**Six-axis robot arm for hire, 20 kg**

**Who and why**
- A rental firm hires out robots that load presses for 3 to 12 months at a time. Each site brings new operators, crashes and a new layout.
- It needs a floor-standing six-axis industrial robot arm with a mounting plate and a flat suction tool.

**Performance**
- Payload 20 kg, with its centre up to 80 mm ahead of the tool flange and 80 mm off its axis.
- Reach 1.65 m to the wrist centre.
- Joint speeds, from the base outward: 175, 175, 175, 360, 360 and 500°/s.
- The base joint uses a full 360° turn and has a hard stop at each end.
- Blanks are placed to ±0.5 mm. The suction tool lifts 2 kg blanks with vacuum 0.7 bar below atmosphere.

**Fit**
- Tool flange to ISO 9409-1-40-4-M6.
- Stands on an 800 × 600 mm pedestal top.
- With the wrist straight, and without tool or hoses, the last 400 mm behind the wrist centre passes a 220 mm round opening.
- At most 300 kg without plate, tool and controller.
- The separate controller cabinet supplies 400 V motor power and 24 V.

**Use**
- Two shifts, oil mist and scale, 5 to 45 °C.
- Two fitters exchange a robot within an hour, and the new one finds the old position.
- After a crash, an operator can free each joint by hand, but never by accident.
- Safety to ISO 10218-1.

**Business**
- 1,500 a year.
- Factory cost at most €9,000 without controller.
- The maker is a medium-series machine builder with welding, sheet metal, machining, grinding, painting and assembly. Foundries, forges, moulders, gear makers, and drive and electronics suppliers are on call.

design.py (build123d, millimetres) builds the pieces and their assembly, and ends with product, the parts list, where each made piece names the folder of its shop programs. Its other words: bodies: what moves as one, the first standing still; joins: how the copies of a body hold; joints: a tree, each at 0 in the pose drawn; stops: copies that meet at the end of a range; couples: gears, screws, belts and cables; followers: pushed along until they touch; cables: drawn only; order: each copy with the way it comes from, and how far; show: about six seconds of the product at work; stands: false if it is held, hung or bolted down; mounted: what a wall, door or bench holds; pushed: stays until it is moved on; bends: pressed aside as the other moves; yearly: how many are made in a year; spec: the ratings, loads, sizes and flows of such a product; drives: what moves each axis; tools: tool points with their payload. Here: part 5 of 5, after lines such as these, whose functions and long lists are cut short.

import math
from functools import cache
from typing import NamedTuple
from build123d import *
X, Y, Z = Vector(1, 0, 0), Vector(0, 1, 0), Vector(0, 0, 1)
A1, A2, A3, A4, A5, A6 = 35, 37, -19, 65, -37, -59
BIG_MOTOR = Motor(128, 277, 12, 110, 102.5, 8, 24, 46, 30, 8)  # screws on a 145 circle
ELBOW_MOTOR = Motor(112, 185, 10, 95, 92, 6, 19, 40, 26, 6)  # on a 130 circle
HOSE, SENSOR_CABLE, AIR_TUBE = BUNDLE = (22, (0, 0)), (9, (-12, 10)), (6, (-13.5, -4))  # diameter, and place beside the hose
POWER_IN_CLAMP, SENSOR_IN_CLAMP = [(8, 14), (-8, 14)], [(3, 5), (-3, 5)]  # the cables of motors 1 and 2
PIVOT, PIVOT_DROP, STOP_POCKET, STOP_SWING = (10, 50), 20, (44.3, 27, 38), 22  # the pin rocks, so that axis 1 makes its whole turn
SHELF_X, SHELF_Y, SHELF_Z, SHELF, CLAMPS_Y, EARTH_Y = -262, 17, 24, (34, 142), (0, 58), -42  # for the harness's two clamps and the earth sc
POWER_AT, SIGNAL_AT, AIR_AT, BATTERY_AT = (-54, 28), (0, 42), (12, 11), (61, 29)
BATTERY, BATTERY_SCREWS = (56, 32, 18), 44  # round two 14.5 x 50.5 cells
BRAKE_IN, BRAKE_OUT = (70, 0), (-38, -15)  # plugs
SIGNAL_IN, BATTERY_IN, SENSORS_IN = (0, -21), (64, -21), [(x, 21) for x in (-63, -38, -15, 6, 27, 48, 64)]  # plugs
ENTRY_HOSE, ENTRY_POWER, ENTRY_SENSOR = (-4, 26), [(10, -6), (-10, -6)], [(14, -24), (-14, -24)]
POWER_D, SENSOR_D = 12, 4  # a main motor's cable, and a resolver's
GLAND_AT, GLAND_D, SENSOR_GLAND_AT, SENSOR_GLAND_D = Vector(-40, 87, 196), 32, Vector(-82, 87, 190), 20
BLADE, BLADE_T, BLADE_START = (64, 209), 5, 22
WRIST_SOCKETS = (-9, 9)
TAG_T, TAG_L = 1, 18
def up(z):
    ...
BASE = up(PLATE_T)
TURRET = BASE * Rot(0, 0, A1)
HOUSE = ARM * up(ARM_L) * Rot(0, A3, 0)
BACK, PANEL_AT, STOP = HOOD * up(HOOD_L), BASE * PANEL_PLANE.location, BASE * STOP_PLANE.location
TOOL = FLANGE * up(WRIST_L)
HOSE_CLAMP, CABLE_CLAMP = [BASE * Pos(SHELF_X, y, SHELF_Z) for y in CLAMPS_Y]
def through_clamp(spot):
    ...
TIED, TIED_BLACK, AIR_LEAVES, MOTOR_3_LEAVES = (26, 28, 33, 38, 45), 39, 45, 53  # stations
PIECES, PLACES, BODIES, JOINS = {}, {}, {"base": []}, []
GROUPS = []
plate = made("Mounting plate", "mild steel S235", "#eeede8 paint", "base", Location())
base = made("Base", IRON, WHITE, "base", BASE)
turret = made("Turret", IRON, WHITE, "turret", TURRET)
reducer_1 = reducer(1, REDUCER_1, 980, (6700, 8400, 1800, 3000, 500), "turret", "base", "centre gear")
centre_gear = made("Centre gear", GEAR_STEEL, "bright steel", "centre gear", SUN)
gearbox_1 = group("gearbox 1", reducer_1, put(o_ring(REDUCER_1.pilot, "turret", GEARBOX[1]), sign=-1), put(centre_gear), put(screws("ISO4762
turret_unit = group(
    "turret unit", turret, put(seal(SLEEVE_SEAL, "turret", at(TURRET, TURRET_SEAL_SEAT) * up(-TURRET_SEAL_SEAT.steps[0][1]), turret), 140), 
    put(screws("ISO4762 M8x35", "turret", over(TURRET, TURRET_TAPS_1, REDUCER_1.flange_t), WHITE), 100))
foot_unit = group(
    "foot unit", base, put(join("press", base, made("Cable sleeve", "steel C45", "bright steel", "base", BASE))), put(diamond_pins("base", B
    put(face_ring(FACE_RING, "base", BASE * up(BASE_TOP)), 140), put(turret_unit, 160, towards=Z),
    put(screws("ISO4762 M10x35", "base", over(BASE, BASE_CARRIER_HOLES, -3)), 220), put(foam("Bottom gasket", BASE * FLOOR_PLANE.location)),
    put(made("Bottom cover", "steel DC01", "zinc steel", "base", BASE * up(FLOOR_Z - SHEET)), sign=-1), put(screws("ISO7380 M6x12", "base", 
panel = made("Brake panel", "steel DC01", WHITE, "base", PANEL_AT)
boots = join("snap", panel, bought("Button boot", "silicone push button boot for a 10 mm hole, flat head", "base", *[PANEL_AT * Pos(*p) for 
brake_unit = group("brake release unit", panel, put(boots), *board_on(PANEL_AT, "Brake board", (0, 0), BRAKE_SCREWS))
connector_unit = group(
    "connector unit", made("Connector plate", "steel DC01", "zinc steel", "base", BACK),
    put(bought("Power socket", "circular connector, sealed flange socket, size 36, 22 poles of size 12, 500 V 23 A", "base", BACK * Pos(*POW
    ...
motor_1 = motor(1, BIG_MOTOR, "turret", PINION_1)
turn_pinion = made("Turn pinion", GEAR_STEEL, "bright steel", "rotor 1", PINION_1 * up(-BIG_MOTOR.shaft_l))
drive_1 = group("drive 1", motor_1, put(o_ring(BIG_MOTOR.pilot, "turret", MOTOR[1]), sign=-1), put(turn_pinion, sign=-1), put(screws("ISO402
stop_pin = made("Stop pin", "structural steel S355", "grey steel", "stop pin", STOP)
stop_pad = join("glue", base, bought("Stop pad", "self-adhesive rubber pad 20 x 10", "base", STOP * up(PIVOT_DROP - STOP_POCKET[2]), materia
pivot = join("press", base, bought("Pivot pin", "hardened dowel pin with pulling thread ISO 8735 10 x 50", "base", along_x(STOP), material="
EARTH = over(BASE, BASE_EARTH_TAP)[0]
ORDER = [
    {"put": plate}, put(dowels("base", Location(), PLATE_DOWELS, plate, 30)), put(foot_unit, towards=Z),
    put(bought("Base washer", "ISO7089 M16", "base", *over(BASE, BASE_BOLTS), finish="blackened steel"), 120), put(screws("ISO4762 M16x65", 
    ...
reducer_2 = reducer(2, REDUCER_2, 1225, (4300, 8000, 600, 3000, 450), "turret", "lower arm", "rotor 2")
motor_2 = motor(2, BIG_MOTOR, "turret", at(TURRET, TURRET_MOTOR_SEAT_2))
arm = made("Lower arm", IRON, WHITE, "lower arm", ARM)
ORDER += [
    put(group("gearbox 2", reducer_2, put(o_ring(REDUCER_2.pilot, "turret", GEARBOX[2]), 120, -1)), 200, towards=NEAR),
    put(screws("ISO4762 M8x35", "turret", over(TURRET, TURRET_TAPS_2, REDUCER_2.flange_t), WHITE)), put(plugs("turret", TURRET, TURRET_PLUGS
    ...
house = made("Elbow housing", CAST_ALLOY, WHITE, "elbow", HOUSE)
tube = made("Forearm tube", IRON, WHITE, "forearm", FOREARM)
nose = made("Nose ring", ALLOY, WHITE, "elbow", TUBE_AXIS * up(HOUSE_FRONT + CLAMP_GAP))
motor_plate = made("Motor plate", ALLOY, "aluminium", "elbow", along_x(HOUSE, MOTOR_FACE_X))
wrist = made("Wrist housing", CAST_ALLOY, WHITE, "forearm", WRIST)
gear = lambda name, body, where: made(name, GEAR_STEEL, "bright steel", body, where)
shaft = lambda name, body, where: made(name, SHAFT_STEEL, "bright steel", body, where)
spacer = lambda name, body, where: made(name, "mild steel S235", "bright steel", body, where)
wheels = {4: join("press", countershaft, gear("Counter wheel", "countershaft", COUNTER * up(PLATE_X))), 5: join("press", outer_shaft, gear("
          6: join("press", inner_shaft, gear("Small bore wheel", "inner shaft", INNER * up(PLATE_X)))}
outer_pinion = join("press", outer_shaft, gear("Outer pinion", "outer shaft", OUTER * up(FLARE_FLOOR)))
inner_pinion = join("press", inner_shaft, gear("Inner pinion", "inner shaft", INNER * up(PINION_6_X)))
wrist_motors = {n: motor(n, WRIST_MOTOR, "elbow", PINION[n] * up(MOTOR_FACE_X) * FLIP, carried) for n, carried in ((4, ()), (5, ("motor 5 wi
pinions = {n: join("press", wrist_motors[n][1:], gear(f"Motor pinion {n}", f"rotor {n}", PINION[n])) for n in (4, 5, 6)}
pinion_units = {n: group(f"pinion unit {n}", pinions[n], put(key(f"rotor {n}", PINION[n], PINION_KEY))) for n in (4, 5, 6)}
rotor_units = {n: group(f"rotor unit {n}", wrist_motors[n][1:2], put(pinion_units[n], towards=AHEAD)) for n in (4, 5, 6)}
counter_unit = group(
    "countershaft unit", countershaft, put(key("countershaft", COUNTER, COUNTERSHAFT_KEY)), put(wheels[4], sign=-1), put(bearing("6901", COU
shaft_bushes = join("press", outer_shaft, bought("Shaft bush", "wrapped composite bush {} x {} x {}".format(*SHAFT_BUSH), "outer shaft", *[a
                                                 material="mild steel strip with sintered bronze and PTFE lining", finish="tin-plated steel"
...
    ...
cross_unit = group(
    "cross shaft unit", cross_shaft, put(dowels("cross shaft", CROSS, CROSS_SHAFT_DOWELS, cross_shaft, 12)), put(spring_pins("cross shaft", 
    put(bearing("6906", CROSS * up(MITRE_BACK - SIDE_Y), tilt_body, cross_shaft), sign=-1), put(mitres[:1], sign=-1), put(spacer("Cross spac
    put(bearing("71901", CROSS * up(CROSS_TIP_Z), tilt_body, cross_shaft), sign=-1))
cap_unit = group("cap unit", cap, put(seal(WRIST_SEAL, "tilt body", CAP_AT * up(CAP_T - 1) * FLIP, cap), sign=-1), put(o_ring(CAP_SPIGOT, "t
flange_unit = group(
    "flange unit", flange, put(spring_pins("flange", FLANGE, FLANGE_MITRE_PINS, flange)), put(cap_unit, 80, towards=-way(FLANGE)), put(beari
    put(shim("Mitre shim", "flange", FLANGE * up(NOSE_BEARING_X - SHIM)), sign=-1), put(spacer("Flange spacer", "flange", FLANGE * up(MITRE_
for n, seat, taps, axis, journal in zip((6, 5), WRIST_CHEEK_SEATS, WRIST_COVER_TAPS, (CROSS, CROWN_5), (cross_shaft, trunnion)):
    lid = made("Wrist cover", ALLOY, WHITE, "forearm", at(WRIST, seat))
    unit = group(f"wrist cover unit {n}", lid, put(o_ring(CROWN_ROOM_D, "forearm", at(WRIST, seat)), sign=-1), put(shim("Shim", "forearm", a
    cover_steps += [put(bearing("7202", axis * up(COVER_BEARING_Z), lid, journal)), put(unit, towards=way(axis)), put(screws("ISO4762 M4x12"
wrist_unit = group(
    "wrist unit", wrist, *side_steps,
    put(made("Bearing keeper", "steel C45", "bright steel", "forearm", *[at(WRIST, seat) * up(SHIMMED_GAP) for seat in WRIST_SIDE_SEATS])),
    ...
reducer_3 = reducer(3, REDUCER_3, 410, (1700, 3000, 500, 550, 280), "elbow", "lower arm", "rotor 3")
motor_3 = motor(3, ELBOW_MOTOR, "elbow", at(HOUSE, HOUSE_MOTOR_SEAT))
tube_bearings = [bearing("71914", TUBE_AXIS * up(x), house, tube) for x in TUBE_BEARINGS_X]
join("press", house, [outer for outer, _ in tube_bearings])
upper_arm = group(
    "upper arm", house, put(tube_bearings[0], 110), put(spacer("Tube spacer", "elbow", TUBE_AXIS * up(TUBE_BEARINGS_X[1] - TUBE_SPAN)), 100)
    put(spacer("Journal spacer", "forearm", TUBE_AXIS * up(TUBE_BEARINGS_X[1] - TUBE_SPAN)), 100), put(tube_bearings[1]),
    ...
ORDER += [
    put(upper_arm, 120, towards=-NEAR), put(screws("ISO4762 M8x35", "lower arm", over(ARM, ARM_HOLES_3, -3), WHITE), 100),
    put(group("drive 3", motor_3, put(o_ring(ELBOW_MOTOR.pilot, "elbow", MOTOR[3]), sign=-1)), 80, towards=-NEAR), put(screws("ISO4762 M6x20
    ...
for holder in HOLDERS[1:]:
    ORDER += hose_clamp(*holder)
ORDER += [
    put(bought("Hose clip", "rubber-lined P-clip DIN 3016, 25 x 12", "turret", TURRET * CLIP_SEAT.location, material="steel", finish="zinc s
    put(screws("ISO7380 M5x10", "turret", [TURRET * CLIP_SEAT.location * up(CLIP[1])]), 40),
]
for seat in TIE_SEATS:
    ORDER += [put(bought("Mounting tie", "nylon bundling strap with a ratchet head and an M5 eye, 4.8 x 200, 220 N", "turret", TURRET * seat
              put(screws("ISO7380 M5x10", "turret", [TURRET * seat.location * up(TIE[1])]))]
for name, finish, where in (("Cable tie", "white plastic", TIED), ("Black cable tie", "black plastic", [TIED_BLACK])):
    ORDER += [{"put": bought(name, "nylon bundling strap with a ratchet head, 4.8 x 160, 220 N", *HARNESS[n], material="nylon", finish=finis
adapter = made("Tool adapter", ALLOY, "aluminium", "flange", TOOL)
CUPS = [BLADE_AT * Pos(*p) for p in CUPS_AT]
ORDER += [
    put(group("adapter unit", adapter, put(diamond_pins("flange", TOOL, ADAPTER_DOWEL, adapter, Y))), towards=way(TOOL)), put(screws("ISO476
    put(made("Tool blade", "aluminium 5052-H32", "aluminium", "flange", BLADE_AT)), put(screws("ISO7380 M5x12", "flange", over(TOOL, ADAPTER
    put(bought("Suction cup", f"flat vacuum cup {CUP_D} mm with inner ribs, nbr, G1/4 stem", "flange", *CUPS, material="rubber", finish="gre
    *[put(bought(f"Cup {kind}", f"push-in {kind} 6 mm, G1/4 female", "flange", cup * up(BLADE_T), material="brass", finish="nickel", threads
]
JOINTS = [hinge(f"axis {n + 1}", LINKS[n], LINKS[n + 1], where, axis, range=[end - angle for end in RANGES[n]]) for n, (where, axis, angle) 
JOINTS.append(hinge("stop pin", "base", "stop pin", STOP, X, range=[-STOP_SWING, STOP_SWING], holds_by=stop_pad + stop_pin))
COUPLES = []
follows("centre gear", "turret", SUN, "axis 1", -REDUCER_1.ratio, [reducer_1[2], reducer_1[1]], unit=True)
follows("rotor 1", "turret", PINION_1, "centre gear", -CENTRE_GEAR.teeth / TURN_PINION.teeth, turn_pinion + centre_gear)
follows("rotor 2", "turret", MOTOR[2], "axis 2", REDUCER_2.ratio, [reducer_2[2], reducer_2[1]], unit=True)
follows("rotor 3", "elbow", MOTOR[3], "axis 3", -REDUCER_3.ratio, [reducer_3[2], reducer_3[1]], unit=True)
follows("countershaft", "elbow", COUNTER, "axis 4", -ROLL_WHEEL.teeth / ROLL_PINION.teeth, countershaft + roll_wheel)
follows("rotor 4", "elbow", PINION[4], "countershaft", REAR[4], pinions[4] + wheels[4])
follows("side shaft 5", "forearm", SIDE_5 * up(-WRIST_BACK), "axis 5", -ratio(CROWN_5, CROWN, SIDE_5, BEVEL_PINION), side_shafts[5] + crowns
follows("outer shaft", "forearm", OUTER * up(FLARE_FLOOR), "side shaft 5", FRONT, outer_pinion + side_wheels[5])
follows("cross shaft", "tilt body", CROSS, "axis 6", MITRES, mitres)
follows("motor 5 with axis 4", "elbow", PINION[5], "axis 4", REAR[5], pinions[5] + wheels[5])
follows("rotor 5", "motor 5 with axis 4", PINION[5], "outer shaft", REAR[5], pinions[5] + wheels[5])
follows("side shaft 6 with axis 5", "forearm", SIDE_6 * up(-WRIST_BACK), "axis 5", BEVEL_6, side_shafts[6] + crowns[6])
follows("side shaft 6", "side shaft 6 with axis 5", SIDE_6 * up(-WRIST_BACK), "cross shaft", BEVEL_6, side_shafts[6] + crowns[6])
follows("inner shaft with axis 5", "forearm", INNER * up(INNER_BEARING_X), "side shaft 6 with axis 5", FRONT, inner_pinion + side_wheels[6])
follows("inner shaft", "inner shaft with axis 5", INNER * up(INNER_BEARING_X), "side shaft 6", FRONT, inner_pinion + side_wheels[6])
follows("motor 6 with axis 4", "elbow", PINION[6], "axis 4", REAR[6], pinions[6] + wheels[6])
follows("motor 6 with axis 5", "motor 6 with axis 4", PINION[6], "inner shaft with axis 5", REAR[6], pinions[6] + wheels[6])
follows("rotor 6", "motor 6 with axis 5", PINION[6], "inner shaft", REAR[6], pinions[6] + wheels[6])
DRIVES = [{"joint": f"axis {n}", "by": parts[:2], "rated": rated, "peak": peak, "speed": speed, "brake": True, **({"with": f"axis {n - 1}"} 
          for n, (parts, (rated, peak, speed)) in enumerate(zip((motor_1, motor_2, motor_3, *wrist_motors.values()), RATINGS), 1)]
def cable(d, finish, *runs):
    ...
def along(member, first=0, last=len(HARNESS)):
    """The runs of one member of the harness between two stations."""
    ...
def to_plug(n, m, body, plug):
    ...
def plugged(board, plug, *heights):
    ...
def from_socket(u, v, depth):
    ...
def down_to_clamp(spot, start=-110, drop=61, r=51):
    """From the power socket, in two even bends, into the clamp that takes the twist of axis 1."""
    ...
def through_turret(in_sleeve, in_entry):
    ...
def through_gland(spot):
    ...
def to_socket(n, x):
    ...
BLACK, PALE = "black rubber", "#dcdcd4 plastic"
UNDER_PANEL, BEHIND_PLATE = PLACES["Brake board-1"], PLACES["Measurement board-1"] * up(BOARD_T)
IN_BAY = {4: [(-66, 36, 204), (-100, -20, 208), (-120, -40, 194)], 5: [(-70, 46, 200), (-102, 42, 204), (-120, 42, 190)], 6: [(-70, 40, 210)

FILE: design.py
# Rails, all from the controller's cabinet, whose two-channel stop circuit cuts the drives and drops the brakes:
#   drives, 3 x 400 V, through 18 of the power socket's 23 A poles: 20 A peak to motors 1 and 2, each by its own 4 x 2.5 + 2 x 0.5 mm2 cable;
#     10 A to motor 3 (4 x 1.5 mm2) and 4 A to motors 4 to 6 (4 x 0.5 mm2 each) in the hose
#   brakes, 24 V, 3.3 A, 3 poles: brake board (5 A fuses; for each brake a 39 V suppressor, and a release button that works two transistors in series),
#     then 2 x 0.5 mm2 with each motor's phases
#   earth, 1 pole: to the base's own earth screw, and with the phases to each motor's frame
#   measurement, 24 V, under 0.3 A: signal socket, measurement board (0.5 A fuse); its fused 7.2 V battery keeps the turn counts
#   resolvers, 5 V rms: measurement board, a screened cable of 4 pairs each to motors 1 and 2, one of 13 pairs to motors 3 to 6
#   the windings' thermistors: the last pair of those three cables, all six in series on one input of the measurement board
#   vacuum: air coupling, 6 mm tube tied to the hose, along the forearm to the suction cups
# The hose holds 24 cores, 78 mm2 in its 240 mm2 bore. Branches are drawn from the middle of what they leave
# The tool's air tube hangs with slack for the whole of axis 3 and for this station's wrist moves, not for the whole turns of axes 4 and 6.
# Its bights are left untied
CABLES = [
    cable(HOSE[0], BLACK, *along(HOSE), through_gland(GLAND_AT)),
    cable(SENSOR_CABLE[0], BLACK, *along(SENSOR_CABLE), through_gland(SENSOR_GLAND_AT)),
    cable(POWER_D, BLACK, from_socket(-12, -19, 18), down_to_clamp(POWER_IN_CLAMP[0]), ("base", BASE, (-150, 56, 52), (-56, 28, 70)), *through_turret((-3, 13), ENTRY_POWER[0]),
          ("turret", TURRET, (-76, 130, 400), (-140, 200, 480), (-162, 196, 556)), to_plug(1, BIG_MOTOR, "turret", "Power plug")),
    cable(POWER_D, BLACK, from_socket(4, -19, 18), down_to_clamp(POWER_IN_CLAMP[1]), ("base", BASE, (-150, 36, 44), (-40, 26, 56)), *through_turret((11, 9), ENTRY_POWER[1]),
          ("turret", TURRET, (-8, 130, 370), (-56, 210, 410), (-52, 280, 452)), to_plug(2, BIG_MOTOR, "turret", "Power plug")),
    cable(SENSOR_D, BLACK, plugged(BEHIND_PLATE, SENSORS_IN[0], 7, 26), ("base", CABLE_CLAMP, *through_clamp(SENSOR_IN_CLAMP[0])), ("base", BASE, (-150, 68, 36), (-62, 46, 78)), *through_turret((-15, 9), ENTRY_SENSOR[0]),
          ("turret", TURRET, (-76, 112, 392), (-122, 170, 480), (-132, 168, 560)), to_plug(1, BIG_MOTOR, "turret", "Resolver plug")),
    cable(SENSOR_D, BLACK, plugged(BEHIND_PLATE, SENSORS_IN[1], 7, 26), ("base", CABLE_CLAMP, *through_clamp(SENSOR_IN_CLAMP[1])), ("base", BASE, (-150, 48, 34), (-34, 40, 46)), *through_turret((6, 19.5), ENTRY_SENSOR[1]),
          ("turret", TURRET, (4, 130, 366), (-22, 210, 386), (-22, 282, 418)), to_plug(2, BIG_MOTOR, "turret", "Resolver plug")),
    cable(10, BLACK, *along(HOSE, MOTOR_3_LEAVES, MOTOR_3_LEAVES), ("elbow", HOUSE, (192, 240, 70), (184, 262, 6)), to_plug(3, ELBOW_MOTOR, "elbow", "Power plug")),
    cable(SENSOR_D, BLACK, *along(SENSOR_CABLE, MOTOR_3_LEAVES, MOTOR_3_LEAVES), ("elbow", HOUSE, (168, 230, 74), (158, 256, 30)), to_plug(3, ELBOW_MOTOR, "elbow", "Resolver plug")),
    *[cable(6, BLACK, ("elbow", HOUSE, GLAND_AT - Y * 24, *IN_BAY[n]), to_socket(n, WRIST_SOCKETS[0])) for n in IN_BAY],
    *[cable(SENSOR_D, BLACK, ("elbow", HOUSE, SENSOR_GLAND_AT - Y * 24, *[Vector(p) + Vector(0, 6, -6) for p in IN_BAY[n][1:]]), to_socket(n, WRIST_SOCKETS[1])) for n in IN_BAY],
    cable(10, BLACK, from_socket(14, 2, 40), *along(HOSE, 0, 0)),
    cable(4, "#9cc02c plastic", from_socket(16, 14, 44), ("base", EARTH, (-TAG_L - 30, 8, 70), (-TAG_L - 22, -4, 12), (-TAG_L, 0, 3))),
    cable(4, BLACK, from_socket(0, 16, 90), plugged(UNDER_PANEL, BRAKE_IN, -24, -7)),
    cable(6, BLACK, plugged(UNDER_PANEL, BRAKE_OUT, -7, -24), ("base", BASE, (SHELF_X - 30, -8, 66)), *along(HOSE, 0, 0)),
    *[cable(4, BLACK, plugged(UNDER_PANEL, BRAKE_OUT, -7, -24), ("base", CABLE_CLAMP, (-40, spot[0] - 40, 92), (-46, spot[0], 42), *through_clamp(spot)[:2])) for spot in POWER_IN_CLAMP],
    cable(5, BLACK, ("base", BACK, (*SIGNAL_AT, -16), (*SIGNAL_AT, -30), (-6, 10, -52)), plugged(BEHIND_PLATE, SIGNAL_IN, 16, 7)),

    cable(3, BLACK, ("base", BACK, (*BATTERY_AT, -BATTERY[2]), (*BATTERY_AT, -26), (68, 10, -40)), plugged(BEHIND_PLATE, BATTERY_IN, 14, 7)),
    *[cable(SENSOR_D, BLACK, plugged(BEHIND_PLATE, plug, 7, 26), *along(SENSOR_CABLE, 0, 0)) for plug in SENSORS_IN[2:]],
    cable(AIR_TUBE[0], PALE, plugged(BACK, AIR_AT, -16, -44), *along(AIR_TUBE, 0, AIR_LEAVES), ("lower arm", HOUSE, (168, -232, -20)),
          ("elbow", HOUSE, (230, -204, -52), (294, -156, -94), (332, -92, -44), (388, -58, 56)),
          ("forearm", HOUSE, (424, -48, 120), (446, -30, 153), (468, 0, 162), (492, 32, 149), (520, 47, 112), (574, 26, 44), (650, 0, -16), (749, 0, -42), (846, -60, 40), (884, -132, 150)),
          ("flange", CUPS[0], (0, -58, 36), (0, -26, BLADE_T + 9.5), (0, -8, BLADE_T + 9.5))),
    cable(AIR_TUBE[0], PALE, ("flange", CUPS[0], (0, 8, BLADE_T + 9.5)), ("flange", CUPS[1], (0, -8, BLADE_T + 9.5))),
]

product = {
    "name": "Six-axis industrial robot, 20 kg, 1.65 m",
    "yearly": 1500,
    "pieces": PIECES,
    "bodies": BODIES,
    "joins": JOINS,
    "joints": JOINTS,
    "couples": COUPLES,
    "drives": DRIVES,
    "followers": [{"joint": "stop pin", "between": stop_pin + turret, "pushed": True}],  # it doesn't stay where it is pushed: its pad stands it up again
    "stops": [{"joint": "stop pin", "at": end, "between": stop_pin + base} for end in (-STOP_SWING, STOP_SWING)],
    "bends": [stop_pad + stop_pin],
    "tools": [{"on": flange[0], "at": TOOL.position, "payload_kg": 20}],
    "cables": CABLES,
    "order": GROUPS + ORDER,
    "show": [
        {"move": {"axis 1": 5, "axis 2": -28, "axis 3": 26}, "seconds": 1.1},
        {"move": {"axis 1": 70, "axis 2": -12, "axis 3": 34, "axis 4": -A4, "axis 5": 87, "axis 6": -A6}, "seconds": 1.4},
        {"move": {"axis 2": 14, "axis 3": 26, "axis 5": -21}, "seconds": 1},
        {"move": {"axis 1": -115, "axis 2": -30, "axis 3": 10, "axis 4": 25, "axis 5": -40, "axis 6": 180}, "seconds": 1.8},
        {"move": {f"axis {n}": 0 for n in range(1, 7)}, "seconds": 1.5},
    ],
    "stands": False,
    "mounted": plate,  # on a pedestal; this plate is in the lower arm's way over the last 37 degrees of axis 2, which the controller shuts off
    "spec": {
        "grams": 272000 + 70500 + 520,  # robot, mounting plate, tool
        "flows": [{"of": "air", "bar": 0.7, "in": (cup * up(-6)).position, "out": (cup * Pos(0, -10, BLADE_T + 9.5)).position, "bore": 1.5} for cup in CUPS],  # under the room's pressure, not over it
    },
}
